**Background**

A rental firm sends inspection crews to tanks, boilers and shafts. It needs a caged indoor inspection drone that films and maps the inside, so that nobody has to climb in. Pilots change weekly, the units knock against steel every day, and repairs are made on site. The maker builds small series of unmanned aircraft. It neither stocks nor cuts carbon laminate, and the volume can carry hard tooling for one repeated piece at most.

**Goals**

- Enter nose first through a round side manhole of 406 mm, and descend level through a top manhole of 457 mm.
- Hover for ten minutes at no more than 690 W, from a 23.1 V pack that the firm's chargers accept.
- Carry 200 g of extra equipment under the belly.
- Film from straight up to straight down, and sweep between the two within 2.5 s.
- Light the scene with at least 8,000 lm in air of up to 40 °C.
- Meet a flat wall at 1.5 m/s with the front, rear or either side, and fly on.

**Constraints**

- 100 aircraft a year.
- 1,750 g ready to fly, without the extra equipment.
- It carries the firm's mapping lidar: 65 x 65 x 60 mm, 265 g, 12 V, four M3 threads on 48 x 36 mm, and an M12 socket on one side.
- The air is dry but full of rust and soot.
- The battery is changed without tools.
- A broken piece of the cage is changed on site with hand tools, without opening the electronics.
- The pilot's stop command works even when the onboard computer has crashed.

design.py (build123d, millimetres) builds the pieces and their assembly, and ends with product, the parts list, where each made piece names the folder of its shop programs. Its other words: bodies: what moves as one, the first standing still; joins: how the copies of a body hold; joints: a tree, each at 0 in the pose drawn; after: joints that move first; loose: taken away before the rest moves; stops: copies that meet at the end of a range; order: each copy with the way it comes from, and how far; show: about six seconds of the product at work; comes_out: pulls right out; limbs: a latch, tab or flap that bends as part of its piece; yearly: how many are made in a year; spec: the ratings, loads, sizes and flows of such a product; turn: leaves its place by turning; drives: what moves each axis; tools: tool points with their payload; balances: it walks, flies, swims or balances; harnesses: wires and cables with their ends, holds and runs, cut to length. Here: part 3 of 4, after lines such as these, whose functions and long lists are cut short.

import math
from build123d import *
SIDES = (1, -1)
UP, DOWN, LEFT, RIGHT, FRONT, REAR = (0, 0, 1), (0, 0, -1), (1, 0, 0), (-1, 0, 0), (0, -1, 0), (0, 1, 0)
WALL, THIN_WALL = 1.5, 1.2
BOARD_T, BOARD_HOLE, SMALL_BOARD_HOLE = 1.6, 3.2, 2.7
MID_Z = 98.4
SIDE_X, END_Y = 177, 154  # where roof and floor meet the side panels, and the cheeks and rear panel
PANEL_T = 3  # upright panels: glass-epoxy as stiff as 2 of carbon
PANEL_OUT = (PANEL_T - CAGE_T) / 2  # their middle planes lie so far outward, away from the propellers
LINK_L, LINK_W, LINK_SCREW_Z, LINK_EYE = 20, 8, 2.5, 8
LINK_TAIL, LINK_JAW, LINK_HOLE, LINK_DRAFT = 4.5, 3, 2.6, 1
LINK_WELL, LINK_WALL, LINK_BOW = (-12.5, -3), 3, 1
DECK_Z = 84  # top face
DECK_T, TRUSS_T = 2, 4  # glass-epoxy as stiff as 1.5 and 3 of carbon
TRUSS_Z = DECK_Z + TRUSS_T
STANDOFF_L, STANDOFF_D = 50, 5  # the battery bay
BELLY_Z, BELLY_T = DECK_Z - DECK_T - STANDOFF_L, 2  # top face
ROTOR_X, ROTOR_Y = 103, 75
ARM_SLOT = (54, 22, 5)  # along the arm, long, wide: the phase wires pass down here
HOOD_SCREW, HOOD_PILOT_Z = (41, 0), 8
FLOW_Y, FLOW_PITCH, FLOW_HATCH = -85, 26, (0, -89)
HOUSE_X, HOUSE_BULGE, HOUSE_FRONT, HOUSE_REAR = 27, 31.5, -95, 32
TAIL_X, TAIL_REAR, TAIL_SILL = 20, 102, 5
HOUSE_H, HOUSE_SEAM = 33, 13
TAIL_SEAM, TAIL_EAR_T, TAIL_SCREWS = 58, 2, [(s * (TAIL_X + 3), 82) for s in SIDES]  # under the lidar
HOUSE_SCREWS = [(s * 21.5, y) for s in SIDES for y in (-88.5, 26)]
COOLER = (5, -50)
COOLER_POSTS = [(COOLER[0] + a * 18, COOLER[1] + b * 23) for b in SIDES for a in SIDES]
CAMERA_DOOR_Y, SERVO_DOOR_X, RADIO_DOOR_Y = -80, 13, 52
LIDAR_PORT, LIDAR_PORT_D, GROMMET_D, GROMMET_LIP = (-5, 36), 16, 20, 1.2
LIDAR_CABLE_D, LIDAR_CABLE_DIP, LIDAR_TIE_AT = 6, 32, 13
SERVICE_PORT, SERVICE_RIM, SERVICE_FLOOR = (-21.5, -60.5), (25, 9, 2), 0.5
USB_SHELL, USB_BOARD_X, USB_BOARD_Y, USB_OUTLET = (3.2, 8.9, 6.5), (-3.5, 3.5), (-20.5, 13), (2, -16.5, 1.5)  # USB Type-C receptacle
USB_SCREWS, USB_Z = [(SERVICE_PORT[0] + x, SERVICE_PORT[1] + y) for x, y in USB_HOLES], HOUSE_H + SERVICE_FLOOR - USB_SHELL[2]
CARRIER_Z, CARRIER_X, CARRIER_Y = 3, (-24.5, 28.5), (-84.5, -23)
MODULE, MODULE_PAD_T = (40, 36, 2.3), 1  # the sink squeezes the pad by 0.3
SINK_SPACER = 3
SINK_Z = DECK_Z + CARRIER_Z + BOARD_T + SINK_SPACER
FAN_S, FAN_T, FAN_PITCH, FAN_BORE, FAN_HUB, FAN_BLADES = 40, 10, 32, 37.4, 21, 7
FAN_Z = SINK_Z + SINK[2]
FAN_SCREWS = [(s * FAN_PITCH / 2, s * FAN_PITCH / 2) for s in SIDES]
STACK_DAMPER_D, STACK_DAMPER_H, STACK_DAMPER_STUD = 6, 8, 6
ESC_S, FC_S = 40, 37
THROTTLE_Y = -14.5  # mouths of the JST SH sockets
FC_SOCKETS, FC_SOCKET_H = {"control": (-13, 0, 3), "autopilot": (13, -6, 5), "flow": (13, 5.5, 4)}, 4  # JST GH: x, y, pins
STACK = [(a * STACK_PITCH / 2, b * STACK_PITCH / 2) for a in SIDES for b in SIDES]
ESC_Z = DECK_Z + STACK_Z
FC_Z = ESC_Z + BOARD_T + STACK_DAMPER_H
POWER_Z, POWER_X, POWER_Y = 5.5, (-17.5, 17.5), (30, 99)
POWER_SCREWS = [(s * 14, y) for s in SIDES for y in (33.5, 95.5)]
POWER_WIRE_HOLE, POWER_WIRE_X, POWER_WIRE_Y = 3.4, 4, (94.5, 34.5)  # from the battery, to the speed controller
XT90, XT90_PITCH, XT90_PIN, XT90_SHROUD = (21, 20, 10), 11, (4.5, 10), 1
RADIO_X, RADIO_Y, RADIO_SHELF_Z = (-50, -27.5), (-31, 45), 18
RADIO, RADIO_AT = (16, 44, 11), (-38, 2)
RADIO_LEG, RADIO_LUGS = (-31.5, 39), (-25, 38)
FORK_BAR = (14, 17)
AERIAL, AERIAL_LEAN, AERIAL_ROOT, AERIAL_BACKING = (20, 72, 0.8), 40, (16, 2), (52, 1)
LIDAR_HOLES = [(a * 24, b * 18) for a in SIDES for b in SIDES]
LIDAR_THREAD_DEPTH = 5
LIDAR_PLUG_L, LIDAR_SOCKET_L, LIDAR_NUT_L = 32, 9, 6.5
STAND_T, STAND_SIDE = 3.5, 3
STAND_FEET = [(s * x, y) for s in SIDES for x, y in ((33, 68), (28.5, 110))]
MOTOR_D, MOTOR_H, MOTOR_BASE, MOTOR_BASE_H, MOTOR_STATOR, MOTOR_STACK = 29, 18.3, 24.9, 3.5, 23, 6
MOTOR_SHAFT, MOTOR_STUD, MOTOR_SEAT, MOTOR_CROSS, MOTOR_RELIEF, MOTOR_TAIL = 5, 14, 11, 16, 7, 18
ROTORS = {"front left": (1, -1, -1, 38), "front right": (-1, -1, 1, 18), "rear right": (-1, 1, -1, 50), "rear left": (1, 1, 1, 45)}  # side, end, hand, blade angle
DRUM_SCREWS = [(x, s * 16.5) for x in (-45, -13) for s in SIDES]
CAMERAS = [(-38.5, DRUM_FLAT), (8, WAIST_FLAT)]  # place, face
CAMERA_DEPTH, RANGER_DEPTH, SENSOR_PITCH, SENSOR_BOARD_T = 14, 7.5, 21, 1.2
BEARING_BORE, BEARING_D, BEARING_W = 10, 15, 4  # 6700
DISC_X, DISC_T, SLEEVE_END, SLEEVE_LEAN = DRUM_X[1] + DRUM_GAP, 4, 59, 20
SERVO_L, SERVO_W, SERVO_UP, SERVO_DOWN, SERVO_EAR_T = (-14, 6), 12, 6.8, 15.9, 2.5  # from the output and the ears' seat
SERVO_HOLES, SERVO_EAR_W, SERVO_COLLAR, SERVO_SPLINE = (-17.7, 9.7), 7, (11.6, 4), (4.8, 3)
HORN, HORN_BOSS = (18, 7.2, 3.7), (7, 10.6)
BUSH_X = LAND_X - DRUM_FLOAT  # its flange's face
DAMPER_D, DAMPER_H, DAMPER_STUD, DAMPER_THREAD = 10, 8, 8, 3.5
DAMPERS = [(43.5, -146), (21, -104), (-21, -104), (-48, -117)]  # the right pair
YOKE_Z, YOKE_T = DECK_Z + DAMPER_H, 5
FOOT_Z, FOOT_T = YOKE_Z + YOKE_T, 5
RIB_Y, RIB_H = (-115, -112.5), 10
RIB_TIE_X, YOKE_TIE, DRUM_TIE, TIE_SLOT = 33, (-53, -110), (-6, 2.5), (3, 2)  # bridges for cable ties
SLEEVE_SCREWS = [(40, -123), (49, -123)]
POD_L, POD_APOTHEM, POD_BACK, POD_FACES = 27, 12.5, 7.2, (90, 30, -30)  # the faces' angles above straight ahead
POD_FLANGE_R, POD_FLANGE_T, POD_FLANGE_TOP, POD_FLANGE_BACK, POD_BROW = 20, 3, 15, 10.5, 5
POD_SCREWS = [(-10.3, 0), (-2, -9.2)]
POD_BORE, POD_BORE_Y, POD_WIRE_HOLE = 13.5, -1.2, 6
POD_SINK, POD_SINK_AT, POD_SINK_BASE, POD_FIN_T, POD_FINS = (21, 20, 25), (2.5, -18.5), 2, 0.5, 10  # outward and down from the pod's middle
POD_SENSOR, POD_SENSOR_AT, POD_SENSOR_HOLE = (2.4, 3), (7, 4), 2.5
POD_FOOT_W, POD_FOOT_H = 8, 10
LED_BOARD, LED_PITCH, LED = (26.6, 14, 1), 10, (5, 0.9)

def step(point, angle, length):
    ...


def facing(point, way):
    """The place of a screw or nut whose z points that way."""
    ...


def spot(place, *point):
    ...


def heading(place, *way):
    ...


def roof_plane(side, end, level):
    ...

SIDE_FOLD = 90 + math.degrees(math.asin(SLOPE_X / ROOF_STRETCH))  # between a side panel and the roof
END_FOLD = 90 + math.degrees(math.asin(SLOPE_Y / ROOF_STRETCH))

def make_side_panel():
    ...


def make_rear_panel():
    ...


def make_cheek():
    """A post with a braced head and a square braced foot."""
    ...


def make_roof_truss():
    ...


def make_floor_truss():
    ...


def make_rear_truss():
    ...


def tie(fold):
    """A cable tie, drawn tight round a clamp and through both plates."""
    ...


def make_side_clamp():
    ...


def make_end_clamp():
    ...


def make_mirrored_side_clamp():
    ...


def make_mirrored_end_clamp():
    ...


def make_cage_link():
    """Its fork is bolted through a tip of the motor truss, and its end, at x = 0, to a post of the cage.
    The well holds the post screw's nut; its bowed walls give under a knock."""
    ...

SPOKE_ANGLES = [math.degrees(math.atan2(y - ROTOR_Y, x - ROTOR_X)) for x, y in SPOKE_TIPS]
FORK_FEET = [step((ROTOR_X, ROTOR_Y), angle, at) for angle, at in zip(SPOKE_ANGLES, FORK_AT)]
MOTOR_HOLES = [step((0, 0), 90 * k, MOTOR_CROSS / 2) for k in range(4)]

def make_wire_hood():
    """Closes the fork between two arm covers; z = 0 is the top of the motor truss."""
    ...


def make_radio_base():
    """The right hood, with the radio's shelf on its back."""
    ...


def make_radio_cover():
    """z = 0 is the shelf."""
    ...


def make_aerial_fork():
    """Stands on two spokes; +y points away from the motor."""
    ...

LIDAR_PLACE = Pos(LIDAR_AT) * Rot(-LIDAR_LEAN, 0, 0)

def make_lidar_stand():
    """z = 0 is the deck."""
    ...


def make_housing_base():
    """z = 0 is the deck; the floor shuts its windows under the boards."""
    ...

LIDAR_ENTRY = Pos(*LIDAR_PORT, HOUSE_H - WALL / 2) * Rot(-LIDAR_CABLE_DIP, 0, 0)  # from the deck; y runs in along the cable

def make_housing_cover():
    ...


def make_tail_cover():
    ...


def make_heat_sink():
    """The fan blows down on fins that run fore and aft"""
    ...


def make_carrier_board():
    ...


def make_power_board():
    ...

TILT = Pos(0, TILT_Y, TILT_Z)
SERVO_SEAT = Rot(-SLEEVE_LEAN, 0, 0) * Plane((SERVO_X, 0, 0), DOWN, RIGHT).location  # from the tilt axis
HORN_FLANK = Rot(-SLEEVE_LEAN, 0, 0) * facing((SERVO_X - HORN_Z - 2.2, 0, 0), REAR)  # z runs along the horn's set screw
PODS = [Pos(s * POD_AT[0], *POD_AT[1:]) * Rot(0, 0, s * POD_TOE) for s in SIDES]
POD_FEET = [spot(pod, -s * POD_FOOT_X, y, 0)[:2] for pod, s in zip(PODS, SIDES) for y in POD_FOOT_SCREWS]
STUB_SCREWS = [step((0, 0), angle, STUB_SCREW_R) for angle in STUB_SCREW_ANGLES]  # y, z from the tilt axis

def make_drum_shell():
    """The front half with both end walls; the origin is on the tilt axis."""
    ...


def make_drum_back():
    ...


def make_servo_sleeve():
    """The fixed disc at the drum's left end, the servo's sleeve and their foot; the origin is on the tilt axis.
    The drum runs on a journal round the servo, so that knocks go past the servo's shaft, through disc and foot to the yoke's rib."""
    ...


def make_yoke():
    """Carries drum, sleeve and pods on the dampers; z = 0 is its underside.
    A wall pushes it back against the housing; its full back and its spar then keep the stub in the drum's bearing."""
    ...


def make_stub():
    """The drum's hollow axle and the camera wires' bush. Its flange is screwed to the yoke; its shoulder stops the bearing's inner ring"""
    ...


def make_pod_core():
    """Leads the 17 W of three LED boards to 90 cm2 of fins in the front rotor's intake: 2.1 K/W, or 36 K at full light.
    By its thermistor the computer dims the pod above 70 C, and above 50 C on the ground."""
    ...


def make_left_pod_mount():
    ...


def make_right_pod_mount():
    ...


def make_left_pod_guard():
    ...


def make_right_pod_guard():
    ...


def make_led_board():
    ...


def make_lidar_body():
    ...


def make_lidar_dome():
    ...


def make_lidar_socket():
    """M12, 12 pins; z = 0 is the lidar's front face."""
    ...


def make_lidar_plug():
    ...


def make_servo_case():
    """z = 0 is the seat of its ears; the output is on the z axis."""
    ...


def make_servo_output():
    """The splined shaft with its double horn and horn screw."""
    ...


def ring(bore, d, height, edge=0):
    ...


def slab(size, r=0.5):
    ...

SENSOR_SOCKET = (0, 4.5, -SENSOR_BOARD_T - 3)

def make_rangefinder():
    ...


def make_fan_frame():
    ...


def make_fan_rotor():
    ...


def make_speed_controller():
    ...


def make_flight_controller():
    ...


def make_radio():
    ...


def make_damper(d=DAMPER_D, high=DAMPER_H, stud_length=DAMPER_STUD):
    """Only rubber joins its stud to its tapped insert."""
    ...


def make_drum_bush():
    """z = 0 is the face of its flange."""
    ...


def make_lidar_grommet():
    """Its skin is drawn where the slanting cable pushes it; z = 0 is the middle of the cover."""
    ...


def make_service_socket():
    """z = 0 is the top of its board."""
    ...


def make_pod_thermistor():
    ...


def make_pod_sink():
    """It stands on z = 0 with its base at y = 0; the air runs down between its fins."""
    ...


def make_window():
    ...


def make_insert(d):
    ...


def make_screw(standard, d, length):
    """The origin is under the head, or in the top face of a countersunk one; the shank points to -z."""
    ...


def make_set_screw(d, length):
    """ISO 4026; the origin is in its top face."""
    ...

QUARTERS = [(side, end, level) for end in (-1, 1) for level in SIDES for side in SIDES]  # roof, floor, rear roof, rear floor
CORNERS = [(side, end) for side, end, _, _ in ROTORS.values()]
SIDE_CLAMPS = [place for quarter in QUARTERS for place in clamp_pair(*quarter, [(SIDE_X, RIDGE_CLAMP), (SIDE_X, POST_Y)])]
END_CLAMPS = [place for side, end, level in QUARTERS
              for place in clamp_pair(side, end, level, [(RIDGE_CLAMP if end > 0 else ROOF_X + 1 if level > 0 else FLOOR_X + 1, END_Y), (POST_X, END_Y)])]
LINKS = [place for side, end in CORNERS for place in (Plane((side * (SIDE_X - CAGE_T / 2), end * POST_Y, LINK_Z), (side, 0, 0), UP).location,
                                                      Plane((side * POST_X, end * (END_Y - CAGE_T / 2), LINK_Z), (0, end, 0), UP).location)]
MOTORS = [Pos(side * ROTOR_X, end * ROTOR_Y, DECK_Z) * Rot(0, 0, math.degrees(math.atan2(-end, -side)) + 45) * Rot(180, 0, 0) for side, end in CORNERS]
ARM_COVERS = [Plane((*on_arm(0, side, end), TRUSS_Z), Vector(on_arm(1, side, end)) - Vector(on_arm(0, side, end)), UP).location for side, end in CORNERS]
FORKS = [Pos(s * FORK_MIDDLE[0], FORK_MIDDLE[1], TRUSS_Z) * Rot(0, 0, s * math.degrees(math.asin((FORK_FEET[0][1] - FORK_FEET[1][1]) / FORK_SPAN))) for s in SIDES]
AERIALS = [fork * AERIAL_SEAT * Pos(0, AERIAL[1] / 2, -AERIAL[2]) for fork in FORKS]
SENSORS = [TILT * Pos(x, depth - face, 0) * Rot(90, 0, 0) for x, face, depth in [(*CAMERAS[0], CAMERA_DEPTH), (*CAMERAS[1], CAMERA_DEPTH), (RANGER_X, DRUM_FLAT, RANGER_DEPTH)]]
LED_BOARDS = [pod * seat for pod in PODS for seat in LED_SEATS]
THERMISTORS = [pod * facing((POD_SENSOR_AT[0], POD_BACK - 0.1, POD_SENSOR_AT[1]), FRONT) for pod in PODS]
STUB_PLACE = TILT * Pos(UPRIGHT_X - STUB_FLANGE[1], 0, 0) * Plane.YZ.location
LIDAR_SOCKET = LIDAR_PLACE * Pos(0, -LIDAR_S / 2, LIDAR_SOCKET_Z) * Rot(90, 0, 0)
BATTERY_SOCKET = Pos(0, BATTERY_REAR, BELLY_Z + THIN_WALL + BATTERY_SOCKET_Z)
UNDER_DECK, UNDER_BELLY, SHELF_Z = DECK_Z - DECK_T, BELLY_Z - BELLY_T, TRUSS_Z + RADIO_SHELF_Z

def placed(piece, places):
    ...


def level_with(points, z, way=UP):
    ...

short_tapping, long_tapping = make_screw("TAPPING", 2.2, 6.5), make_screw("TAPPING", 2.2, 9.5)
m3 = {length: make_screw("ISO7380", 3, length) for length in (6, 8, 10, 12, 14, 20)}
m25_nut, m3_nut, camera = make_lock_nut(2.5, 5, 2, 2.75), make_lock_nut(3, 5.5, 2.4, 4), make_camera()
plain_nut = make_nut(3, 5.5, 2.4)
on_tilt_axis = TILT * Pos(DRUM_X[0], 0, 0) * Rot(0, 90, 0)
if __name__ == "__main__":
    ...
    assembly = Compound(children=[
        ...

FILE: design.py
        Pos(0, 0, TRUSS_Z) * make_wire_hood(),  # Wire hood-1
        Pos(0, 0, TRUSS_Z) * make_radio_base(),  # Radio base-1
        *placed(make_screw("TAPPING", 2.2, 13), level_with([(s * HOOD_SCREW[0], HOOD_SCREW[1]) for s in SIDES] + [RADIO_LEG], UNDER_DECK, DOWN)),  # Hood screw
        Pos(*RADIO_AT, SHELF_Z) * make_radio(),  # Radio-1
        Pos(0, 0, SHELF_Z) * make_radio_cover(),  # Radio cover-1
        *placed(short_tapping, [facing((RADIO_X[0], y, SHELF_Z + 3.2), RIGHT) for y in RADIO_LUGS]),  # Radio screw
        *placed(make_aerial_fork(), FORKS),  # Aerial fork
        *placed(long_tapping, level_with([(s * x, y) for s in SIDES for x, y in FORK_FEET], DECK_Z, DOWN)),  # Fork screw
        *placed(slab(AERIAL), AERIALS),  # Aerial

        Pos(0, 0, DECK_Z) * make_housing_base(),  # Housing base-1
        *placed(make_insert(2.5), level_with(HOUSE_SCREWS, DECK_Z + HOUSE_SEAM)),  # Housing insert
        Pos(0, 0, DECK_Z) * make_housing_cover(),  # Housing cover-1
        *placed(make_screw("ISO4762", 2.5, 20), level_with(HOUSE_SCREWS, DECK_Z + HOUSE_H - 4)),  # Cover screw
        *placed(m3[20], level_with(COOLER_POSTS[:2], DECK_Z + HOUSE_H)),  # Grille screw
        Pos(*LIDAR_PORT, DECK_Z + HOUSE_H - WALL / 2) * make_lidar_grommet(),  # Lidar grommet-1
        Pos(*SERVICE_PORT, DECK_Z + USB_Z) * make_service_socket(),  # Service socket-1
        *placed(short_tapping, level_with(USB_SCREWS, DECK_Z + USB_Z - BOARD_T, DOWN)),  # Socket screw
        Pos(0, 0, DECK_Z) * make_tail_cover(),  # Tail cover-1
        *placed(short_tapping, level_with(TAIL_SCREWS, DECK_Z + HOUSE_SEAM + TAIL_EAR_T)),  # Tail screw
        Pos(0, 0, DECK_Z + CARRIER_Z) * make_carrier_board(),  # Carrier board-1
        Pos(*COOLER, SINK_Z - SINK_SPACER) * slab(MODULE),  # Computer module-1
        Pos(*COOLER, SINK_Z - MODULE_PAD_T) * slab((28, 28, MODULE_PAD_T)),  # Thermal pad-1
        *placed(ring(3.2, 6, SINK_SPACER), level_with(COOLER_POSTS, SINK_Z - SINK_SPACER)),  # Sink spacer
        Pos(*COOLER, SINK_Z) * make_heat_sink(),  # Heat sink-1
        *placed(m3[14], level_with(COOLER_POSTS, UNDER_DECK, DOWN)),  # Sink screw
        Pos(*COOLER, FAN_Z) * make_fan_frame(),  # Fan frame-1
        Pos(*COOLER, FAN_Z) * make_fan_rotor(),  # Fan rotor-1
        *placed(m3[14], level_with([(COOLER[0] + x, COOLER[1] + y) for x, y in FAN_SCREWS], FAN_Z + FAN_T)),  # Fan screw
        Pos(0, 0, ESC_Z) * make_speed_controller(),  # Speed controller-1
        *placed(make_damper(STACK_DAMPER_D, STACK_DAMPER_H, STACK_DAMPER_STUD), level_with(STACK, FC_Z, DOWN)),  # Stack damper
        Pos(0, 0, FC_Z) * make_flight_controller(),  # Flight controller-1
        *placed(m3[10], level_with(STACK, UNDER_DECK, DOWN)),  # Stack screw
        *placed(plain_nut, level_with(STACK, FC_Z + BOARD_T)),  # Stack nut
        Pos(0, 0, DECK_Z + POWER_Z) * make_power_board(),  # Power board-1

        *placed(short_tapping, level_with(POWER_SCREWS, DECK_Z + POWER_Z + BOARD_T)),  # Board screw

        Pos(0, 0, DECK_Z) * make_lidar_stand(),  # Lidar stand-1
        *placed(make_insert(3), level_with(STAND_FEET, DECK_Z, DOWN)),  # Stand insert
        *placed(m3[6], level_with(STAND_FEET, UNDER_DECK, DOWN)),  # Stand screw
        LIDAR_PLACE * make_lidar_body(),  # Lidar body-1
        LIDAR_PLACE * make_lidar_dome(),  # Lidar dome-1
        LIDAR_SOCKET * make_lidar_socket(),  # Lidar socket-1
        LIDAR_SOCKET * Pos(0, 0, LIDAR_SOCKET_L) * make_lidar_plug(),  # Lidar plug-1
        *placed(m3[8], [LIDAR_PLACE * place for place in level_with(LIDAR_HOLES, -STAND_T, DOWN)]),  # Lidar screw

        *placed(make_damper(), level_with(DAMPERS, DECK_Z)),  # Damper
        *placed(plain_nut, level_with(DAMPERS, UNDER_DECK, DOWN)),  # Damper nut
        Pos(0, 0, YOKE_Z) * make_yoke(),  # Yoke-1
        *placed(m3[8], level_with(DAMPERS, FOOT_Z)),  # Yoke screw
        TILT * make_servo_sleeve(),  # Servo sleeve-1
        *placed(long_tapping, level_with(SLEEVE_SCREWS, FOOT_Z + FOOT_T)),  # Foot screw
        *placed(make_screw("ISO7380", 2.5, 20), level_with(POD_FEET, FOOT_Z + POD_FOOT_H)),  # Pod bolt
        *placed(m25_nut, level_with(POD_FEET, YOKE_Z, DOWN)),  # Pod nut
        TILT * SERVO_SEAT * make_servo_case(),  # Servo case-1
        TILT * SERVO_SEAT * make_servo_output(),  # Servo output-1
        *placed(make_screw("ISO4762", 2, 4), [TILT * SERVO_SEAT * facing((x, 0, SERVO_EAR_T - DISC_T), DOWN) for x in SERVO_HOLES]),  # Servo screw
        STUB_PLACE * make_stub(),  # Stub-1
        *placed(short_tapping, [STUB_PLACE * place for place in level_with(STUB_SCREWS, 0, DOWN)]),  # Stub screw
        on_tilt_axis * ring(BEARING_BORE, 12.4, BEARING_W),  # Bearing inner ring-1
        on_tilt_axis * ring(12.5, BEARING_D, BEARING_W, 0.15),  # Bearing outer ring-1
        TILT * make_drum_shell(),  # Drum shell-1
        TILT * facing((BUSH_X, 0, 0), RIGHT) * make_drum_bush(),  # Drum bush-1
        TILT * HORN_FLANK * Pos(0, 0, HORN_BOSS[1]) * make_insert(3),  # Horn insert-1
        TILT * HORN_FLANK * Pos(0, 0, HORN[1] / 2 + 8) * make_set_screw(3, 8),  # Horn screw-1
        TILT * make_drum_back(),  # Drum back-1
        *placed(long_tapping, [TILT * facing((x, 4.5, z), REAR) for x, z in DRUM_SCREWS]),  # Drum screw
        SENSORS[0] * camera,  # Main camera-1
        SENSORS[1] * camera,  # Pilot camera-1
        SENSORS[2] * make_rangefinder(),  # Rangefinder-1
        *placed(short_tapping, [sensor * facing((0, s * SENSOR_PITCH / 2, -SENSOR_BOARD_T), DOWN) for sensor in SENSORS for s in SIDES]),  # Sensor screw
        *placed(make_window(), [TILT * facing((x, 1.1 - face, 0), FRONT) for x, face in CAMERAS]),  # Window
        *placed(make_pod_core(), PODS),  # Pod core
        *placed(make_pod_sink(), [pod * Pos(s * POD_SINK_AT[0], POD_BACK, POD_SINK_AT[1]) for pod, s in zip(PODS, SIDES)]),  # Pod sink
        *placed(make_pod_thermistor(), THERMISTORS),  # Pod thermistor
        *placed(ring(4, POD_WIRE_HOLE, 7), [pod * Pos(0, 0, -POD_APOTHEM - 1) for pod in PODS]),  # Pod grommet
        PODS[0] * make_left_pod_mount(),  # Left pod mount-1
        PODS[1] * make_right_pod_mount(),  # Right pod mount-1
        PODS[0] * make_left_pod_guard(),  # Left pod guard-1
        PODS[1] * make_right_pod_guard(),  # Right pod guard-1
        *placed(make_screw("ISO10642", 2, 8), [pod * facing((s * (POD_L / 2 + POD_FLANGE_T), y, z), (s, 0, 0)) for pod in PODS for s in SIDES for y, z in POD_SCREWS]),  # Pod screw
        *placed(make_led_board(), LED_BOARDS),  # LED board
        *placed(slab((LED[0], LED[0], LED[1]), 0.3), [seat * Pos(s * LED_PITCH / 2, 0, LED_BOARD[2]) for seat in LED_BOARDS for s in SIDES]),  # Power LED

        *placed(make_cage_link(), LINKS),  # Cage link
        *placed(make_screw("ISO7380", 2.5, 14), [link * Pos(-LINK_L, 0, TRUSS_T / 2 + LINK_JAW) for link in LINKS]),  # Link screw
        *placed(m25_nut, [link * facing((-LINK_L, 0, -TRUSS_T / 2 - LINK_JAW), DOWN) for link in LINKS]),  # Link nut
        *placed(make_screw("ISO7380", 2.5, 10), [link * facing((PANEL_T, 0, LINK_SCREW_Z), LEFT) for link in LINKS]),  # Post screw
        *placed(m25_nut, [link * Plane((LINK_WELL[1], 0, LINK_SCREW_Z), UP, RIGHT).location for link in LINKS]),  # Post nut
        *placed(make_side_panel(), [Pos(s * (SIDE_X + PANEL_OUT), 0, MID_Z) * Plane.YZ.location for s in SIDES]),  # Side panel
        Pos(0, END_Y + PANEL_OUT, MID_Z) * Plane.XZ.location * make_rear_panel(),  # Rear panel-1
        *placed(make_cheek(), [Plane((0, -END_Y - PANEL_OUT, MID_Z), (s, 0, 0), (0, -s, 0)).location for s in SIDES]),  # Cheek
        *placed(make_roof_truss(), [roof_plane(*quarter).location for quarter in QUARTERS[:2]]),  # Roof truss
        *placed(make_floor_truss(), [roof_plane(*quarter).location for quarter in QUARTERS[2:4]]),  # Floor truss
        *placed(make_rear_truss(), [roof_plane(*quarter).location for quarter in QUARTERS[4:]]),  # Rear truss
        *placed(make_side_clamp(), SIDE_CLAMPS[::2]),  # Side clamp
        *placed(make_mirrored_side_clamp(), SIDE_CLAMPS[1::2]),  # Mirrored side clamp
        *placed(make_end_clamp(), END_CLAMPS[::2]),  # End clamp
        *placed(make_mirrored_end_clamp(), END_CLAMPS[1::2]),  # Mirrored end clamp
        *placed(tie(SIDE_FOLD), SIDE_CLAMPS),  # Side tie
        *placed(tie(END_FOLD), END_CLAMPS),  # End tie
    ])

# ---------------------------------------------------------------- product

PITCHES = {2: 0.4, 2.5: 0.45, 3: 0.5, 5: 0.8, 12: 1}


def made(names, material, finish):
    return {name: {"folder": name.lower().replace(" ", "_"), "material": material, "finish": finish} for name in names}


def bought(what, material, finish, grams, **more):
    return {"bought": what, "material": material, "finish": finish, "grams": grams, **more}


def tapped(places, d, start, end):
    return [{"male": False, "d": d, "pitch": PITCHES[d], "from": [x, y, start], "to": [x, y, end]} for x, y in places]


def stud(d, start, end):
    return [{"male": True, "d": d, "pitch": PITCHES[d], "from": [0, 0, start], "to": [0, 0, end]}]


def copies(name, last, first=1):
    return [f"{name}-{k}" for k in range(first, last + 1)]


MOTOR = "propeller motor, brushless, stator 23 x 6, 1750 rpm/V, 22.2 V, sleeved leads, M5 shaft"
SERVO = "micro servo 20 x 12, metal gears 250:1, 270 deg, 5 V, 0.18 N m"  # the sleeve is too small for the commoner 23 mm case
FAN = "axial fan with brushless motor, 40 x 40 x 10, 5 V 0.9 W"
LIDAR = "dome lidar 65 x 65 x 60, 360 x 59 deg, 12 V 6.5 W, IP67"
BEARING = "ball bearing 6700 ZZ 10 x 15 x 4"
# Every machine screw without a lock nut takes medium threadlocker. So do the dampers' studs: only rubber holds them, so their nuts run free.
FASTENERS = {
    "ISO4026 M3x8": ["Horn screw"], "ISO7380 M3x6": ["Stand screw"], "ISO7380 M3x8": ["Motor screw", "Belly screw", "Lidar screw", "Yoke screw"],
    "ISO7380 M3x10": ["Stack screw"], "ISO7380 M3x12": ["Frame bolt", "Standoff screw"], "ISO7380 M3x14": ["Sink screw", "Fan screw"],
    "ISO7380 M2.5x10": ["Post screw"], "ISO7380 M2.5x14": ["Link screw"], "ISO7380 M2.5x20": ["Pod bolt"],
    "ISO4762 M2x4": ["Servo screw"], "ISO4762 M2x6": ["Flow screw"], "ISO4762 M2.5x20": ["Cover screw"], "ISO10642 M2x8": ["Pod screw"],
    "TAPPING 2.2x6.5": ["Radio screw", "Board screw", "Sensor screw", "Tail screw", "Stub screw", "Socket screw"],
    "TAPPING 2.2x9.5": ["Tray screw", "Fork screw", "Foot screw", "Drum screw"], "TAPPING 2.2x13": ["Hood screw"],
    "ISO10511 M2.5": ["Link nut", "Post nut", "Pod nut"], "ISO10511 M3": ["Frame nut"], "ISO7040 M5": ["Propeller nut"],
    "ISO4032 M3": ["Stack nut", "Damper nut"]}
PIECES = {
    **made(["Deck", "Motor truss", "Side panel", "Rear panel", "Cheek", "Roof truss", "Floor truss", "Rear truss"], "G10 laminate", "#2c2d30 plastic"),
    **made(["Belly plate"], "phenolic laminate", "#2c2d30 plastic"),
    **made(["Side clamp", "Mirrored side clamp", "End clamp", "Mirrored end clamp", "Aerial fork", "Lidar stand", "Battery tray", "Yoke"], "PA12", "#141416 plastic"),
    **made(["Arm cover", "Wire hood", "Radio base", "Radio cover", "Housing base", "Housing cover", "Tail cover", "Drum shell", "Drum back", "Servo sleeve",
            "Left pod mount", "Right pod mount", "Left pod guard", "Right pod guard"], "PA12", "#232327 plastic"),
    **made(["Heat sink", "Pod core"], "aluminium 6061-T6", "black anodised"),
    **made(["Cage link"], "TPU", "#141416 plastic"),  # 90 Shore A
    **made(["Stub"], "acetal (POM)", "black plastic"),
    **made(["Power board", "Carrier board"], "FR4", "green plastic"),
    **made(["LED board"], "FR4", "black plastic"),
    "Motor base": bought(MOTOR, "aluminium 7075", "black anodised", 4.6, threads=tapped(MOTOR_HOLES, 3, 0, MOTOR_BASE_H)),
    "Motor windings": bought(MOTOR, "copper on silicon steel", "copper", 13.9),
    "Motor bell": bought(MOTOR, "aluminium and steel", "#46586a paint", 14.5, threads=stud(MOTOR_SHAFT, MOTOR_H + 5, MOTOR_H + MOTOR_STUD)),
    "Propeller CW": bought("propeller 5 x 4, three blades, clockwise", "PC", "#77736a plastic", 4.2),
    "Propeller CCW": bought("propeller 5 x 4, three blades, anticlockwise", "PC", "#77736a plastic", 4.2),
    "Battery": bought("high-voltage lithium battery pack 6S 23.1 V 6500 mAh, hard case with handle, protection board, thermistor and anti-spark XT90 socket", "cells in a PC case", "black plastic", 632),
    "Battery plug": bought("XT90 plug with cap", "nylon and brass", "black plastic", 8),
    "Flow sensor": bought("optical flow and height sensor 5 V 0.5 W", "ABS", "black plastic", 5, threads=tapped([(s * FLOW_PITCH / 2, 0) for s in SIDES], 2, 0, 5)),
    "Radio": bought("video and control radio module 2.4/5.8 GHz, 12 V 3 W", "aluminium", "black anodised", 18),
    "Aerial": bought("paddle antenna 2.4/5.8 GHz with U.FL lead", "FR4", "#1c1c1c plastic", 2.2),
    "Computer module": bought("six-core computer module 40 x 36 with 128 GB eMMC and two Ethernet PHYs, solder-down, 5 V 7 W", "FR4 with a steel lid", "nickel", 9),
    "Thermal pad": bought("thermal pad 28 x 28 x 1", "silicone", "grey rubber", 1),
    "Fan frame": bought(FAN, "pbt, glass-filled", "black plastic", 9.9),
    "Fan rotor": bought(FAN, "pbt, glass-filled", "black plastic", 6.8),
    "Speed controller": bought("four-channel speed controller 45 A, 6S, 30.5 x 30.5", "FR4", "black plastic", 16),
    "Flight controller": bought("flight controller with inertial sensor and its own regulators, 6S, 0.7 W, 30.5 x 30.5", "FR4", "blue plastic", 8),
    "Stack damper": bought("silicone vibration mount 6 x 8 M3, 2 N/mm, stud 6 mm and tapped hole", "silicone with brass inserts", "blue rubber", 0.7,
                           threads=stud(3, 0, -STACK_DAMPER_STUD) + tapped([(0, 0)], 3, STACK_DAMPER_H, STACK_DAMPER_H - DAMPER_THREAD)),
    "Service socket": bought("USB-C socket, upright, on a breakout board with CC resistors and JST SH outlet", "FR4, steel", "steel", 1.5),
    "Lidar grommet": bought("membrane grommet for a 16 mm hole, 1.5 mm panel", "rubber EPDM", "black rubber", 0.5),
    "Lidar body": bought(LIDAR, "aluminium", "#b4b9bc paint", 230, threads=tapped(LIDAR_HOLES, 3, 0, LIDAR_THREAD_DEPTH)),
    "Lidar dome": bought(LIDAR, "PC", "#0f4763 plastic", 25),
    "Lidar socket": bought(LIDAR, "brass", "nickel", 10, threads=stud(12, 2, LIDAR_SOCKET_L)),
    "Lidar plug": bought("M12 plug, 12 pins, straight, moulded on its lead", "PVC, brass nut", "black plastic", 12, threads=tapped([(0, 0)], 12, -LIDAR_NUT_L, 0)),
    "Servo case": bought(SERVO, "aluminium", "black anodised", 12, threads=tapped([(x, 0) for x in SERVO_HOLES], 2, 0, SERVO_EAR_T)),
    "Servo output": bought(SERVO, "aluminium", "aluminium", 1.3),
    "Bearing inner ring": bought(BEARING, "bearing steel 100Cr6", "steel", 0.8),
    "Bearing outer ring": bought(BEARING, "bearing steel 100Cr6", "steel", 1.1),
    "Drum bush": bought("flanged plain bush 30 x 32 x 4, flange 37, plastic", "bearing polymer", "#2c2d30 plastic", 1),
    "Main camera": bought("4K camera module, M12 lens, USB, 5 V 1.2 W", "FR4, glass", "black plastic", 8),
    "Pilot camera": bought("wide-angle camera module, M12 lens, USB, 5 V 0.8 W", "FR4, glass", "black plastic", 7),
    "Rangefinder": bought("time-of-flight distance sensor, 5 V 0.2 W", "FR4, PC", "black plastic", 1.5),
    "Window": bought("glass window 13 x 0.7, coated", "glass", "#27313a plastic", 0.3),
    "Power LED": bought("white power LED 5 x 5, 3 V 1.7 A, 875 lm", "ceramic", "#ffe23c plastic", 0.1),
    "Pod sink": bought("finned heat sink 21 x 25 x 20", "aluminium", "black anodised", 8.9),
    "Pod thermistor": bought("NTC thermistor 10k, bead 2.4, with leads", "epoxy", "black plastic", 0.1),
    "Pod grommet": bought("silicone sleeve 6 x 4, 7 long", "silicone", "black rubber", 0.15),
    "Damper": bought("rubber buffer mount 10 x 8 M3, stud 8 mm and tapped hole", "rubber with steel inserts", "black rubber", 1.8,
                     threads=stud(3, 0, -DAMPER_STUD) + tapped([(0, 0)], 3, DAMPER_H, DAMPER_H - DAMPER_THREAD)),
    "Standoff": bought("aluminium round spacer M3 x 50, threaded, outside 5", "aluminium", "black anodised", 1.9, threads=tapped([(0, 0)], 3, 0, STANDOFF_L)),
    "Motor washer": bought("aluminium washer M3, 3.2 x 6 x 1", "aluminium", "black anodised", 0.05),
    "Sink spacer": bought("aluminium round spacer M3 x 3, plain, outside 6", "aluminium", "aluminium", 0.2),
    **{name: bought("cable tie 2.5 x 100, nylon, 80 N", "pa66", "black nylon", 0.2, flexible=True) for name in ("Side tie", "End tie")},
    "Housing insert": {"bought": "INSERT M2.5x4"},
    **{name: {"bought": "INSERT M3x4"} for name in ("Stand insert", "Horn insert")},
    "Grille screw": {"bought": "ISO7380 M3x20"},
    **{name: {"bought": size, "finish": "blackened steel"} for size, names in FASTENERS.items() for name in names},
}


def edge_clamps(kind, q):
    return [f"{kind} clamp-{q + 1}", f"Mirrored {kind.lower()} clamp-{q + 1}"]


SLOPING = copies("Roof truss", 2) + copies("Floor truss", 2) + copies("Rear truss", 4)
JOINS = [
    # the knurled inserts are melted in with a hot tip
    *[[insert, "Housing base-1", "press"] for insert in copies("Housing insert", 4)],
    *[[insert, "Lidar stand-1", "press"] for insert in copies("Stand insert", 4)], ["Horn insert-1", "Drum shell-1", "press"],
    ["Bearing outer ring-1", "Drum shell-1", "glue"], ["Drum bush-1", "Drum shell-1", "press"], ["Lidar grommet-1", "Housing cover-1", "snap"],
    ["Computer module-1", "Carrier board-1", "solder"],
    ["Thermal pad-1", "Heat sink-1", "glue"], ["Radio-1", "Radio base-1", "glue"],  # the pad's own tack, and double-sided tape
    *[[f"Pod {part}-{k}", f"Pod core-{k}", "glue"] for part in ("sink", "thermistor", "grommet") for k in (1, 2)],  # thermal adhesive, and silicone
    *[[window, "Drum shell-1", "glue"] for window in copies("Window", 2)],
    *[[f"Aerial-{k}", f"Aerial fork-{k}", "glue"] for k in (1, 2)],
    *[[f"LED board-{k + 1}", f"Pod core-{k // 3 + 1}", "glue"] for k in range(6)],  # thermal adhesive
    *[[f"Power LED-{k + 1}", f"LED board-{k // 2 + 1}", "solder"] for k in range(12)],
    *[[f"Arm cover-{k}", f"Motor truss-{SIDES.index(side) + 1}", "snap"] for k, (side, _) in enumerate(CORNERS, 1)],
]
for q, (side, end, level) in enumerate(QUARTERS):
    for kind, wall in (("Side", f"Side panel-{SIDES.index(side) + 1}"), ("End", "Rear panel-1" if end > 0 else f"Cheek-{SIDES.index(side) + 1}")):
        JOINS += [[f"{kind} tie-{k}", held, "tie"] for k, corner in enumerate(edge_clamps(kind, q), 2 * q + 1) for held in (corner, wall, SLOPING[q])]


def put(names, way=UP, travel=40):
    return {"put": [names] if isinstance(names, str) else names, "from": list(way), "travel": travel}


def group(name, first, *steps):
    return {"group": name, "steps": [{"put": [first]}, *steps]}


def pod_steps(k, hand):
    pod, side, boards = PODS[k], SIDES[k], range(3 * k, 3 * k + 3)
    return [*[group(f"lamp {n + 1}", f"LED board-{n + 1}", put(copies("Power LED", 2 * n + 2, 2 * n + 1), heading(LED_BOARDS[n], *UP))) for n in boards],
            group(f"{hand.lower()} pod", f"Pod core-{k + 1}", *[put(f"Pod {part}-{k + 1}", heading(pod, *REAR)) for part in ("thermistor", "sink")], put(f"Pod grommet-{k + 1}", DOWN),
                  *[put(f"@lamp {n + 1}", heading(LED_BOARDS[n], *UP)) for n in boards],
                  put(f"{hand} pod mount-1", heading(pod, -side, 0, 0)), put(f"{hand} pod guard-1", heading(pod, side, 0, 0)),
                  put(copies("Pod screw", 4 * k + 2, 4 * k + 1), heading(pod, *LEFT)), put(copies("Pod screw", 4 * k + 4, 4 * k + 3), heading(pod, *RIGHT)))]


def quarter_steps(q):
    """Four clamps are set in the notches of the upright panels, the truss slides into all four, and they are tied at once.
    For the floor, the aircraft lies on its roof."""
    level, plane = QUARTERS[q][2], roof_plane(*QUARTERS[q])
    return [put(edge_clamps("Side", q) + edge_clamps("End", q), (0, 0, level), 20),
            {"put": [SLOPING[q]], "path": [tuple((plane.y_dir - plane.x_dir) * 6), (0, 0, 50 * level)]},
            {"put": copies("Side tie", 2 * q + 2, 2 * q + 1) + copies("End tie", 2 * q + 2, 2 * q + 1), "in_place": "tied"}]


ORDER = [
    {"put": ["Deck-1"]}, put(copies("Motor truss", 2)), put(copies("Frame bolt", 8)), put(copies("Frame nut", 8), DOWN),
    put(copies("Standoff screw", 6)), put(copies("Standoff", 6), DOWN),
    *[put([f"Motor {part}-{k}" for part in ("base", "windings", "bell")], DOWN, 60) for k in range(1, 5)], put(copies("Motor washer", 16)), put(copies("Motor screw", 16)),
    group("housing base", "Housing base-1", put(copies("Housing insert", 4))), put("@housing base"),
    put("Speed controller-1"), put(copies("Stack damper", 4)), put(copies("Stack screw", 4), DOWN, 70), put("Power board-1"), put(copies("Board screw", 4)),
    put("Flight controller-1"), put(copies("Stack nut", 4)),
    group("computer", "Carrier board-1", put("Computer module-1")), put("@computer"), put(copies("Sink spacer", 4)),
    group("sink", "Heat sink-1", put("Thermal pad-1", DOWN)), put("@sink"), put(copies("Sink screw", 4), DOWN, 60),
    put(["Fan frame-1", "Fan rotor-1"]), put(copies("Fan screw", 2)),
    *pod_steps(0, "Left"), *pod_steps(1, "Right"),
    group("drum", "Drum shell-1", put("Horn insert-1", heading(HORN_FLANK, *UP)), put(["Bearing inner ring-1", "Bearing outer ring-1"], RIGHT), put("Drum bush-1", LEFT),
          put(copies("Window", 2), FRONT), put(["Main camera-1", "Pilot camera-1", "Rangefinder-1"], REAR, 50), put(copies("Sensor screw", 6), REAR, 50)),
    # the journal centres the drum, and the drum the servo, before its ears are screwed down
    group("sleeve", "Servo sleeve-1", put(["Servo case-1", "Servo output-1"], RIGHT), put("@drum", RIGHT), put("Horn screw-1", heading(HORN_FLANK, *UP)),
          put(copies("Servo screw", 2), LEFT), put("Drum back-1", REAR), put(copies("Drum screw", 4), REAR)),
    group("camera bar", "Yoke-1", put(copies("Yoke screw", 4)), put(copies("Damper", 4), DOWN), put("@sleeve", UP, 60), put("Stub-1", RIGHT), put(copies("Stub screw", 2), RIGHT),
          put(copies("Foot screw", 2)), put("@left pod", UP, 60), put("@right pod", UP, 60), put(copies("Pod bolt", 4)), put(copies("Pod nut", 4), DOWN)),
    put("@camera bar", UP, 60), put(copies("Damper nut", 4), DOWN, 50),
    put(copies("Aerial fork", 2)), put(copies("Fork screw", 4), DOWN, 60), *[put(f"Aerial-{k + 1}", heading(AERIALS[k], *DOWN)) for k in (0, 1)],
    put(copies("Arm cover", 4), UP, 60), put(["Wire hood-1", "Radio base-1"], UP, 60), put(copies("Hood screw", 3), DOWN, 60), put("Radio-1"),
    group("belly", "Belly plate-1", put("Battery tray-1"), put(copies("Tray screw", 4), DOWN), put("Flow sensor-1"), put(copies("Flow screw", 2), DOWN)),
    put("@belly", DOWN, 50), put(copies("Belly screw", 6), DOWN),
    group("cover", "Housing cover-1", put("Service socket-1", DOWN), put(copies("Socket screw", 2), DOWN), put("Lidar grommet-1")),
    put("@cover"), put(copies("Cover screw", 4)), put(copies("Grille screw", 2)),
    put("Tail cover-1"), put(copies("Tail screw", 2)), put("Radio cover-1"), put(copies("Radio screw", 2), RIGHT),
    group("lidar", "Lidar stand-1", put(copies("Stand insert", 4), DOWN), put(["Lidar body-1", "Lidar dome-1", "Lidar socket-1"], heading(LIDAR_PLACE, *UP)),
          put(copies("Lidar screw", 4), heading(LIDAR_PLACE, *DOWN), 60)),
    put("@lidar", UP, 60), put(copies("Stand screw", 4), DOWN, 60), put("Lidar plug-1", heading(LIDAR_SOCKET, *UP)),
    put(copies("Propeller CW", 2) + copies("Propeller CCW", 2), DOWN), put(copies("Propeller nut", 4), DOWN),
    *[put(f"Cage link-{k + 1}", heading(link, *LEFT)) for k, link in enumerate(LINKS)], put(copies("Link screw", 8)), put(copies("Link nut", 8), DOWN, 8), put(copies("Post nut", 8)),
    put("Side panel-1", LEFT), put("Side panel-2", RIGHT), put("Rear panel-1", REAR), put(copies("Cheek", 2), FRONT),
    *[put(f"Post screw-{k + 1}", heading(link, *LEFT)) for k, link in enumerate(LINKS)],
    *[move for level in SIDES for q, quarter in enumerate(QUARTERS) if quarter[2] == level for move in quarter_steps(q)],
    put("Battery-1", REAR, 200), put("Battery plug-1", REAR, 80),
]

# The nets of each plug, from pin 1
LIDAR_PINS = ["+12V", "LID_TXP", "LID_TXN", "LID_RXP", "LID_RXN", "GND"]
RADIO_PINS = ["RAD_TXP", "RAD_TXN", "RAD_RXP", "RAD_RXN"]
CONTROL_PINS = ["+12V_FC", "SBUS", "GND"]
LINK_PINS = [*["+12V"] * 3, *LIDAR_PINS[1:5], "DIM", "TEMP2", "TEMP1", *["GND"] * 3]
CAMERA_PINS = ["+5V_DRUM", "CAM1_DN", "CAM1_DP", "GND", "+5V_DRUM", "CAM2_DN", "CAM2_DP", "GND", "+5V_DRUM", "SCL", "SDA", "GND"]
SERVICE_PINS = ["VBUS", "USB_DN", "USB_DP", "GND"]
AUTOPILOT_PINS = ["GND", "TILT", "FC_RX", "FC_TX", "GND"]
FLOW_PINS = ["+5V_FC", "FLOW_TX", "FLOW_RX", "GND"]
SERVO_PINS = ["TILT", "+5V_SERVO", "GND"]
FAN_PINS = ["+5V_FAN", "FAN"]
ESC_PINS = ["VBAT", "GND", "CURRENT", "TELEMETRY", "M1", "M2", "M3", "M4"]
# Data pairs, by the start of their nets' names; a screen ends on its plug's ground pin
ETHERNET_PAIR, USB_PAIR = {"kind": "2x0.05 PTFE twisted pair", "d": 1.4}, {"kind": "2x0.05 screened twisted pair robot cable", "d": 1.2}
DATA_PAIRS = {"LID": ETHERNET_PAIR, "RAD": ETHERNET_PAIR, "CAM": USB_PAIR, "USB": USB_PAIR}


def socket(copy, ref, **more):
    return {"board": copy, "ref": ref, **more}


def outlet(copy, by, at, out, row=LEFT, **more):
    return {"on": copy, "by": by, "at": at, "out": out, "row": row, **more}


def tied(copy, at, along, **more):
    return {"tie": copy, "at": at, "along": along, **more}


def taped(copy, at, along, **more):
    return {"by": "tape", "on": copy, "at": at, "along": along, **more}


def pin_to_pin(nets, a, b, size, amps, skipped=0):
    """Red and black wires carry the amps; signals are white and green by turns. The first end may skip some pins."""
    colours = ["red" if net[0] in "+V" else "black" if net in ("GND", "FAN") else ("green", "white")[k % 2] for k, net in enumerate(nets)]
    return [[net, f"{a}.{k + skipped}", f"{b}.{k}", f"{size} {colour}", amps if colour in ("red", "black") else 0.02] for k, (net, colour) in enumerate(zip(nets, colours), 1)]


def conductors(nets, a, b, size, amps, skipped=0):
    """Single wires, and a cable for each data pair."""
    wires = pin_to_pin(nets, a, b, size, amps, skipped)
    cores = [[net, start.split(".")[1], end.split(".")[1], kind.split()[-1], load] for net, start, end, kind, load in wires if net[:3] in DATA_PAIRS]
    return {"wires": [wire for wire in wires if wire[0][:3] not in DATA_PAIRS],
            "cables": [{**DATA_PAIRS[cores[k][0][:3]], "from": a, "to": b, "cores": cores[k:k + 2]} for k in range(0, len(cores), 2)]}


def lead(name, after, a, b, way, nets, size, amps, cover=None, dressed=True, **holds):
    """A harness from end a to end b, without branches."""
    return {"name": name, "after": after, "ends": {"a": a, "b": b}, "holds": holds, **conductors(nets, "a", "b", size, amps),
            "runs": [{"via": ["a", *way, "b"], "dressed": dressed, **({"cover": cover} if cover else {})}]}


def controller_socket(name):
    x, y, poles = FC_SOCKETS[name]
    return outlet("Flight controller-1", f"JST GH {poles}", (x, y, FC_Z + BOARD_T + FC_SOCKET_H), UP, REAR, keyed="by a label")


def radio_socket(poles, side):
    return outlet("Radio-1", f"JST GH {poles}", (RADIO_AT[0] + 4 * side, RADIO_AT[1] + RADIO[1] / 2, SHELF_Z + 4), REAR, keyed="by a label")


def motor_leads(k, name):
    side, end = CORNERS[k]
    arm, tail = ARM_COVERS[k], MOTORS[k] * Rot(0, 0, 45)
    return {"name": f"{name.capitalize()} motor leads", "after": "Speed controller-1",
            "ends": {"esc": outlet("Speed controller-1", "solder", (side * (ESC_S / 2 - 2), end * 5.5, ESC_Z + BOARD_T), (side, 0, 0.4), REAR, pitch=3),
                     "motor": outlet(f"Motor base-{k + 1}", "lead", spot(tail, MOTOR_TAIL, 0, MOTOR_BASE_H / 2 + 0.4), heading(tail, *LEFT), heading(tail, *REAR), pitch=2)},
            "holds": {"arm": taped(f"Motor truss-{SIDES.index(side) + 1}", spot(arm, 25, 0, 2.5), heading(arm, *LEFT))},
            "runs": [{"via": ["esc", 0, (side * 27, end * 8.5, TRUSS_Z + 4), spot(arm, 0, 0, 3), "arm"], "dressed": True},
                     {"via": ["arm", 0, spot(arm, 44, 0, 2.5), spot(arm, ARM_SLOT[0], 0, -1.5), "motor"], "cover": "sleeve", "dressed": True}],
            "wires": [[f"M{k + 1}_{phase}", f"esc.{n}", f"motor.{n}", "AWG20 silicone black", 9] for n, phase in enumerate("UVW", 1)]}


def pod_leads(k, hand):
    """The three boards of a pod are in series; the wires are drawn through them, soldered on top and trimmed."""
    side, pod, arm, fitted = SIDES[k], PODS[k], ARM_COVERS[k], {"after": "@camera bar"}
    lamps = {f"lamp{n + 1}": socket(f"LED board-{3 * k + n + 1}", "J1", out=heading(LED_BOARDS[3 * k + n], *DOWN)) for n in range(3)}
    sensor = outlet(f"Pod thermistor-{k + 1}", "lead", spot(THERMISTORS[k], 0, 0, POD_SENSOR[1]), heading(THERMISTORS[k], *UP), heading(pod, *LEFT), pitch=0.8)
    spoke = step((ROTOR_X, ROTOR_Y), SPOKE_ANGLES[1], 27)
    chain = [(f"LED_A{k + 1}>LED_A", "driver.1", "lamp1.1", "red"), ("LED_K>LED_A", "lamp1.2", "lamp2.1", "white"), ("LED_K>LED_A", "lamp2.2", "lamp3.1", "white"),
             (f"LED_K>LED_K{k + 1}", "lamp3.2", "driver.2", "black")]
    return {"name": f"{hand} light leads", "after": f"@lamp {3 * k + 3}",
            "ends": {"driver": socket("Power board-1", f"J{5 + k}", keyed="either driver suits either pod", **fitted), **lamps, "sensor": sensor},
            "holds": {"fork": {"at": spot(pod, 0, 0, -5), "along": UP}, "grommet": {"by": "glue", "on": f"Pod grommet-{k + 1}", "at": spot(pod, 0, 0, -11), "along": UP},
                      "spoke": tied(f"Motor truss-{k + 1}", (side * spoke[0], -spoke[1], TRUSS_Z + 1.6), (side * (spoke[0] - ROTOR_X), ROTOR_Y - spoke[1], 0), **fitted)},
            "runs": [{"via": ["driver", 0, *[(side * x, y, z) for x, y, z in ((14, 38, 105), (14, 22, 106), (21.5, 13, 103), (22.5, 3, 97.5), (27, -3, 95), (33, -13, 95.5))],
                              spot(arm, 2, 0, 8.5), spot(arm, 48, 0, 7), spot(arm, 66, 0, 2.2), (side * ROTOR_X, -ROTOR_Y, TRUSS_Z + 5), "spoke"], "cover": "sleeve", "dressed": True},
                     {"via": ["spoke", 68, *[(side * x, y, z) for x, y, z in ((109, -118, 89), (102, -134, 81), (87, -141, 77))], "grommet", 6, "fork"], "cover": "sleeve"},
                     *[{"via": ["fork", 0, spot(pod, 0, y, z), lamp], "cover": "sleeve", "dressed": True} for lamp, (y, z) in zip(lamps, ((0, 3), (-2, 0.5), (-2.5, -2)))],
                     {"via": ["fork", 0, spot(pod, 4, -1, 1), "sensor"], "dressed": True}],
            "wires": [[net, a, b, f"AWG24 PTFE {colour}", 1.7] for net, a, b, colour in chain] + pin_to_pin([f"TEMP{k + 1}", "GND"], "driver", "sensor", "AWG30 PTFE", 0.02, 2)}

def aerial_lead(k, hand):
    """From the radio through the housing, under a rear arm cover and through the fork."""
    side, arm, fork = SIDES[k], ARM_COVERS[3 - k], FORKS[k]
    plug = (RADIO_AT[0] + 3 * side, RADIO_AT[1] + RADIO[1] / 2 - 3, SHELF_Z + RADIO[2])
    across = [(-14, 26, 113.5), (0, 19, 113.5), (15, 16, 112)] if side > 0 else [(-15, 20, 111)]
    inside = [(plug[0], 46, 113), (-28, RADIO_DOOR_Y + 1 - side, 110.5), (1 - TAIL_X, RADIO_DOOR_Y - side, 110), (-14.5 - side, 44, 112), (-15 - side, 34, 113), *across, (side * 20, 10, 106), (side * 23, 5, 95), (side * 33, 12, 95)]
    return {"name": f"{hand} aerial lead", "after": f"Aerial-{k + 1}",
            "ends": {"radio": outlet("Radio-1", "U.FL", plug, UP, exit=REAR, keyed="either aerial suits either port", after="Radio-1"),
                     "aerial": outlet(f"Aerial-{k + 1}", "lead", spot(AERIALS[k], 0, -AERIAL[1] / 2, 0), heading(AERIALS[k], *FRONT))},
            "holds": {"fork": tied(f"Aerial fork-{k + 1}", spot(fork, 0, 0, FORK_BAR[0] - 0.7), heading(fork, *REAR))},
            "runs": [{"via": ["radio", 0, *inside, spot(arm, 2, 0, 8.5), spot(arm, 48, 0, 7), spot(arm, 66, 0, 2), spot(arm, 78, 0, 4.5), spot(fork, 0, -12, FORK_BAR[0]), "fork", 0, "aerial"], "dressed": True}],
            "cables": [{"kind": "coax", "d": 1.13, "from": "radio", "to": "aerial"}]}


def on_axis(x, y=0, z=0):
    return spot(TILT, x, y, z)


# Rails
#   VBAT   23.1 V: battery and its protection board, XT90 (45 A), battery lead and feed (51 A), power board (940 uF and a surge diode), speed controller;
#   +12V_FC, +5V_FC   0.25 A each, from the flight controller's own regulators on VBAT (throttle lead): radio (control lead); itself and the flow sensor (flow lead)
#   VSYS   23.1 V, 4.3 A at most, behind the 7 A fuse and clamped to 33 V: the converter and LED drivers of the power board
#   +12V   2 A of 3: lidar (lidar cable), the two current-limited converters of the carrier board (board link)
#   +5V    1.4 A of 2, from the first: the computer alone
#   +5V_AUX   1.6 A of 2 with the servo stalled, from the second, with a self-resetting fuse for each branch: servo 1 A, drum 0.44 A, fan 0.18 A
#   lights 2 x 18 V, 1.7 A: a driver and a 2.5 A fuse for each pod (light leads), dimmed by the computer
# Drivers and inputs
#   four motors: a channel each of the speed controller (motor leads), commanded by the flight controller (throttle lead)
#   sticks: SBUS from the radio (control lead), and flow sensor: serial (flow lead), both straight to the flight controller
#   tilt servo: an output of the flight controller (autopilot lead, servo lead); fan: a switch on the carrier board (fan lead)
#   computer: cameras by USB and rangefinder by I2C (drum harness), lidar by Ethernet (board link), video by Ethernet (radio lead),
#          pod thermistors (light leads, board link), USB-C for data and updates (service lead)
#   stop: the pilot's kill switch disarms the flight controller without the computer, and the speed controller stops without its signal;
#          pulling the battery plug cuts every rail
DRUM_SENSORS = {"main": ("Main camera-1", 0.24), "pilot": ("Pilot camera-1", 0.16), "ranger": ("Rangefinder-1", 0.04)}
DRUM_BRANCHES = [conductors(CAMERA_PINS[4 * k:4 * k + 4], "carrier", name, "AWG30 PTFE flex", amps, 4 * k) for k, (name, (_, amps)) in enumerate(DRUM_SENSORS.items())]
LIDAR_INLET = Pos(0, 0, DECK_Z) * LIDAR_ENTRY
HARNESSES = [
    {"name": "Battery lead", "after": "Board screw-1",
     "ends": {"board": socket("Power board-1", "J1", out=(0, 1, 0.4)),
              "pack": outlet("Battery-1", "XT90", spot(BATTERY_SOCKET, 0, XT90[1], 0), REAR, drawn="Battery plug-1", after="Battery plug-1")},
     "holds": {"tail": tied("Housing base-1", (0, TAIL_REAR + 3, DECK_Z + TAIL_SILL + 5.4), REAR)},
     "runs": [{"via": ["board", 0, "tail"], "dressed": True}, ["tail", 93, (0, 137, 74), "pack"]],
     "wires": pin_to_pin(["VBAT", "GND"], "board", "pack", "AWG10 silicone", 35)},
    lead("Feed", "Power board-1", socket("Power board-1", "J2", out=(0, -1, 0.3)),
         outlet("Speed controller-1", "solder", (0, ESC_S / 2 - 4, ESC_Z + BOARD_T), (0, 1, 0.5), pitch=2 * POWER_WIRE_X), [0], ["VBAT", "GND"], "AWG10 silicone", 31),
    *[motor_leads(k, name) for k, name in enumerate(ROTORS)],
    lead("Throttle lead", "Flight controller-1", *[outlet(copy, "JST SH 8", (0, THROTTLE_Y, z + BOARD_T + 1.5), FRONT) for copy, z in (("Speed controller-1", ESC_Z), ("Flight controller-1", FC_Z))],
         [0], ESC_PINS, "AWG30 PTFE", 0.22),
    lead("Autopilot lead", "Fan screw-1", socket("Carrier board-1", "J4"), controller_socket("autopilot"),
         [0, (3, -80, 106), (14, -82, 109), (27.5, -79, 109), (28, -60, 109), (28, -26, 109), (21, -14, 111), (14, -7, 111)], AUTOPILOT_PINS, "AWG28 PTFE", 0.02),
    lead("Board link", "@computer", socket("Power board-1", "J7"), socket("Carrier board-1", "J1"),
         [0, (1.5, 50, 107), (4.5, 41, 108.5), (5, 30, 108.5), (0, 5, 108.5), (-8, -12, 108), (-21, -22, 108), (-21.5, -38, 106), (-22.5, -46, 104)], LINK_PINS, "AWG28 PTFE", 0.5),
    lead("Fan lead", "Fan screw-1", socket("Carrier board-1", "J6"), outlet("Fan frame-1", "lead", (COOLER[0] + 10, COOLER[1] - FAN_S / 2, FAN_Z + 2), FRONT, pitch=1),
         [0, (21, -79.5, 100.5), (16, -76, 103)], FAN_PINS, "AWG28", 0.18),
    lead("Flow lead", "@belly", outlet("Flow sensor-1", "JST GH 4", (0, FLOW_Y - 4, BELLY_Z + 8), UP), controller_socket("flow"),
         [0, (*FLOW_HATCH, UNDER_DECK - 2), (*FLOW_HATCH, 104), (12, -84, 112.5), (27.5, -79, 112.5), (28, -60, 112.5), (28, -26, 112.5), (22, -12, 113), (16, 3, 112)],
         FLOW_PINS, "AWG28 PTFE", 0.1, "sleeve"),
    lead("Servo lead", "@camera bar", socket("Carrier board-1", "J5"), outlet("Servo case-1", "lead", spot(TILT * SERVO_SEAT, -3.5, 1, -SERVO_DOWN), LEFT, UP, pitch=1),
         [0, (11.5, -82, 100), (SERVO_DOOR_X, HOUSE_FRONT + 3, 99), (SERVO_DOOR_X, HOUSE_FRONT - 3, 99), (18, -110, 104), "rib", 0, (50, -119, 105), (54.5, -136, 111)], SERVO_PINS, "AWG28 silicone", 1, "sleeve",
         rib=tied("Yoke-1", (RIB_TIE_X, sum(RIB_Y) / 2, YOKE_Z + RIB_H + 1.1), LEFT)),
    {"name": "Drum harness", "after": "Sensor screw-1",
     "ends": {"carrier": socket("Carrier board-1", "J2", after="@camera bar", fitted_in_place=True),
              **{name: outlet(copy, "JST SH 4", spot(sensor, *SENSOR_SOCKET), REAR, keyed="by a label; the supply pins are alike") for (name, (copy, _)), sensor in zip(DRUM_SENSORS.items(), SENSORS)}},
     "holds": {"drum": tied("Drum shell-1", on_axis(*DRUM_TIE), LEFT), "yoke": tied("Yoke-1", (*YOKE_TIE, YOKE_Z + RIB_H + 2), FRONT, after="@right pod")},
     "runs": [{"via": ["carrier", 58, (-HOUSE_X, CAMERA_DOOR_Y + 1, 103), (-39, -86, 103), (-49, -95, 103), "yoke"], "cover": "braid"},
              ["yoke", 104, (-60, -122, 109), on_axis(-69, 12, 1), on_axis(-67, 2), on_axis(-56), on_axis(-45, 1, -1), on_axis(-30, 3, -2), "drum"],  # loose torsion wires twist along the tilt axis
              ["drum", 66, on_axis(2, 8, -6), on_axis(-10, 14, -4), on_axis(-30, 15, 3), "main"], ["drum", 42, on_axis(2, 6, -6), on_axis(7, 15, -3), "pilot"],
              ["drum", 44, on_axis(-2, 6, 3), on_axis(-10, 9, 6), on_axis(-20, 3, 5), "ranger"]],
     **{kind: [item for branch in DRUM_BRANCHES for item in branch[kind]] for kind in ("wires", "cables")}},
    pod_leads(0, "Left"), pod_leads(1, "Right"),
    lead("Radio lead", "Radio-1", radio_socket(4, -1), socket("Carrier board-1", "J3", keyed="by a label"),
         [0, (-41, 44, 109), (-30, 55, 104), (-TAIL_X, RADIO_DOOR_Y + 1, 102), (-12, 49, 106), (-11.5, 36, 108), (-10, 15, 105), (-7, -2, 104), (-12, -14, 105.5), (-21, -22, 103.5)], RADIO_PINS, "AWG30 PTFE", 0.02),
    lead("Control lead", "Radio-1", radio_socket(3, 1), controller_socket("control"),
         [0, (-34, 44, 108.5), (-28, 51, 106), (-TAIL_X, RADIO_DOOR_Y - 2, 105), (-15.5, 45, 108), (-14.5, 34, 109.5), (-12.5, 20, 110), (-13, 5, 111)], CONTROL_PINS, "AWG28 PTFE", 0.25, "twisted"),
    aerial_lead(0, "Left"), aerial_lead(1, "Right"),
    lead("Service lead", "Radio-1", socket("Carrier board-1", "J7", keyed="by a label"),
         outlet("Service socket-1", "JST SH 4", spot(Pos(*SERVICE_PORT, DECK_Z + USB_Z), *USB_OUTLET), LEFT, REAR),
         [72, (-5, -81, 103), (3, -84, 100), (-2, -87, 92), (-12, -89, 97), (-9, -89, 109), (-5, -82, 113)], SERVICE_PINS, "AWG30 PTFE", 0.02, dressed=False),
    {"name": "Lidar cable", "after": "Lidar grommet-1",
     "ends": {"lidar": outlet("Lidar socket-1", "M12 12", spot(LIDAR_SOCKET, 0, 0, LIDAR_SOCKET_L + LIDAR_PLUG_L), heading(LIDAR_SOCKET, *UP), drawn="Lidar plug-1", after="Lidar plug-1"),
              "strip": {"by": "strip", "at": spot(LIDAR_INLET, 0, LIDAR_TIE_AT + 4, 0), "along": heading(LIDAR_INLET, *REAR)},
              "board": socket("Power board-1", "J3", after="@cover", fitted_in_place=True)},
     "holds": {"cover": tied("Housing cover-1", spot(LIDAR_INLET, 0, LIDAR_TIE_AT, 0), heading(LIDAR_INLET, *REAR))},
     "runs": [{"via": ["lidar", 0, *[(-k, *step((19, 152.5), 85 + 44.5 * k, 22.7)) for k in range(4)], spot(LIDAR_INLET, 0, -12, 0), spot(LIDAR_INLET, 0, 0, 0), "cover", 4, "strip"], "dressed": True},
              ["strip", 22, (-1, 59, 107), "board"]],
     # the lidar's own lead is screened, with twisted pairs; only the six cores in use are listed
     "cables": [{"kind": "6x0.14 cable", "d": LIDAR_CABLE_D, "from": "lidar", "to": "strip",
                 "cores": [[net, str(pin), a[-1], size.split()[-1], amps] for pin, (net, a, _, size, amps) in zip((1, 4, 5, 6, 7, 2), pin_to_pin(LIDAR_PINS, "strip", "board", "0.14 mm2", 0.55))]}],
     "wires": pin_to_pin(LIDAR_PINS, "strip", "board", "0.14 mm2", 0.55)},
]

PLUG_PULL, PLUG_SWING = XT90_PIN[1] + 1, 150
SPIN = {name: 1440 * hand for name, (_, _, hand, _) in ROTORS.items()}
product = {
    "name": "Caged indoor inspection drone",
    "yearly": 100,
    "pieces": PIECES,
    "bodies": {
        "frame": ["Deck-1"],
        "drum": ["Drum shell-1", "Drum back-1", "Servo output-1", "Horn insert-1", "Horn screw-1", "Bearing outer ring-1", "Drum bush-1", "Main camera-1", "Pilot camera-1",
                 "Rangefinder-1", *copies("Drum screw", 4), *copies("Sensor screw", 6), *copies("Window", 2)],
        **{f"{name} rotor": [f"Motor bell-{k + 1}", f"Propeller {'CCW' if k % 2 else 'CW'}-{k // 2 + 1}", f"Propeller nut-{k + 1}"] for k, name in enumerate(ROTORS)},
        "fan rotor": ["Fan rotor-1"],
        "battery": ["Battery-1"],
        "plug": ["Battery plug-1"]},
    "joins": JOINS,
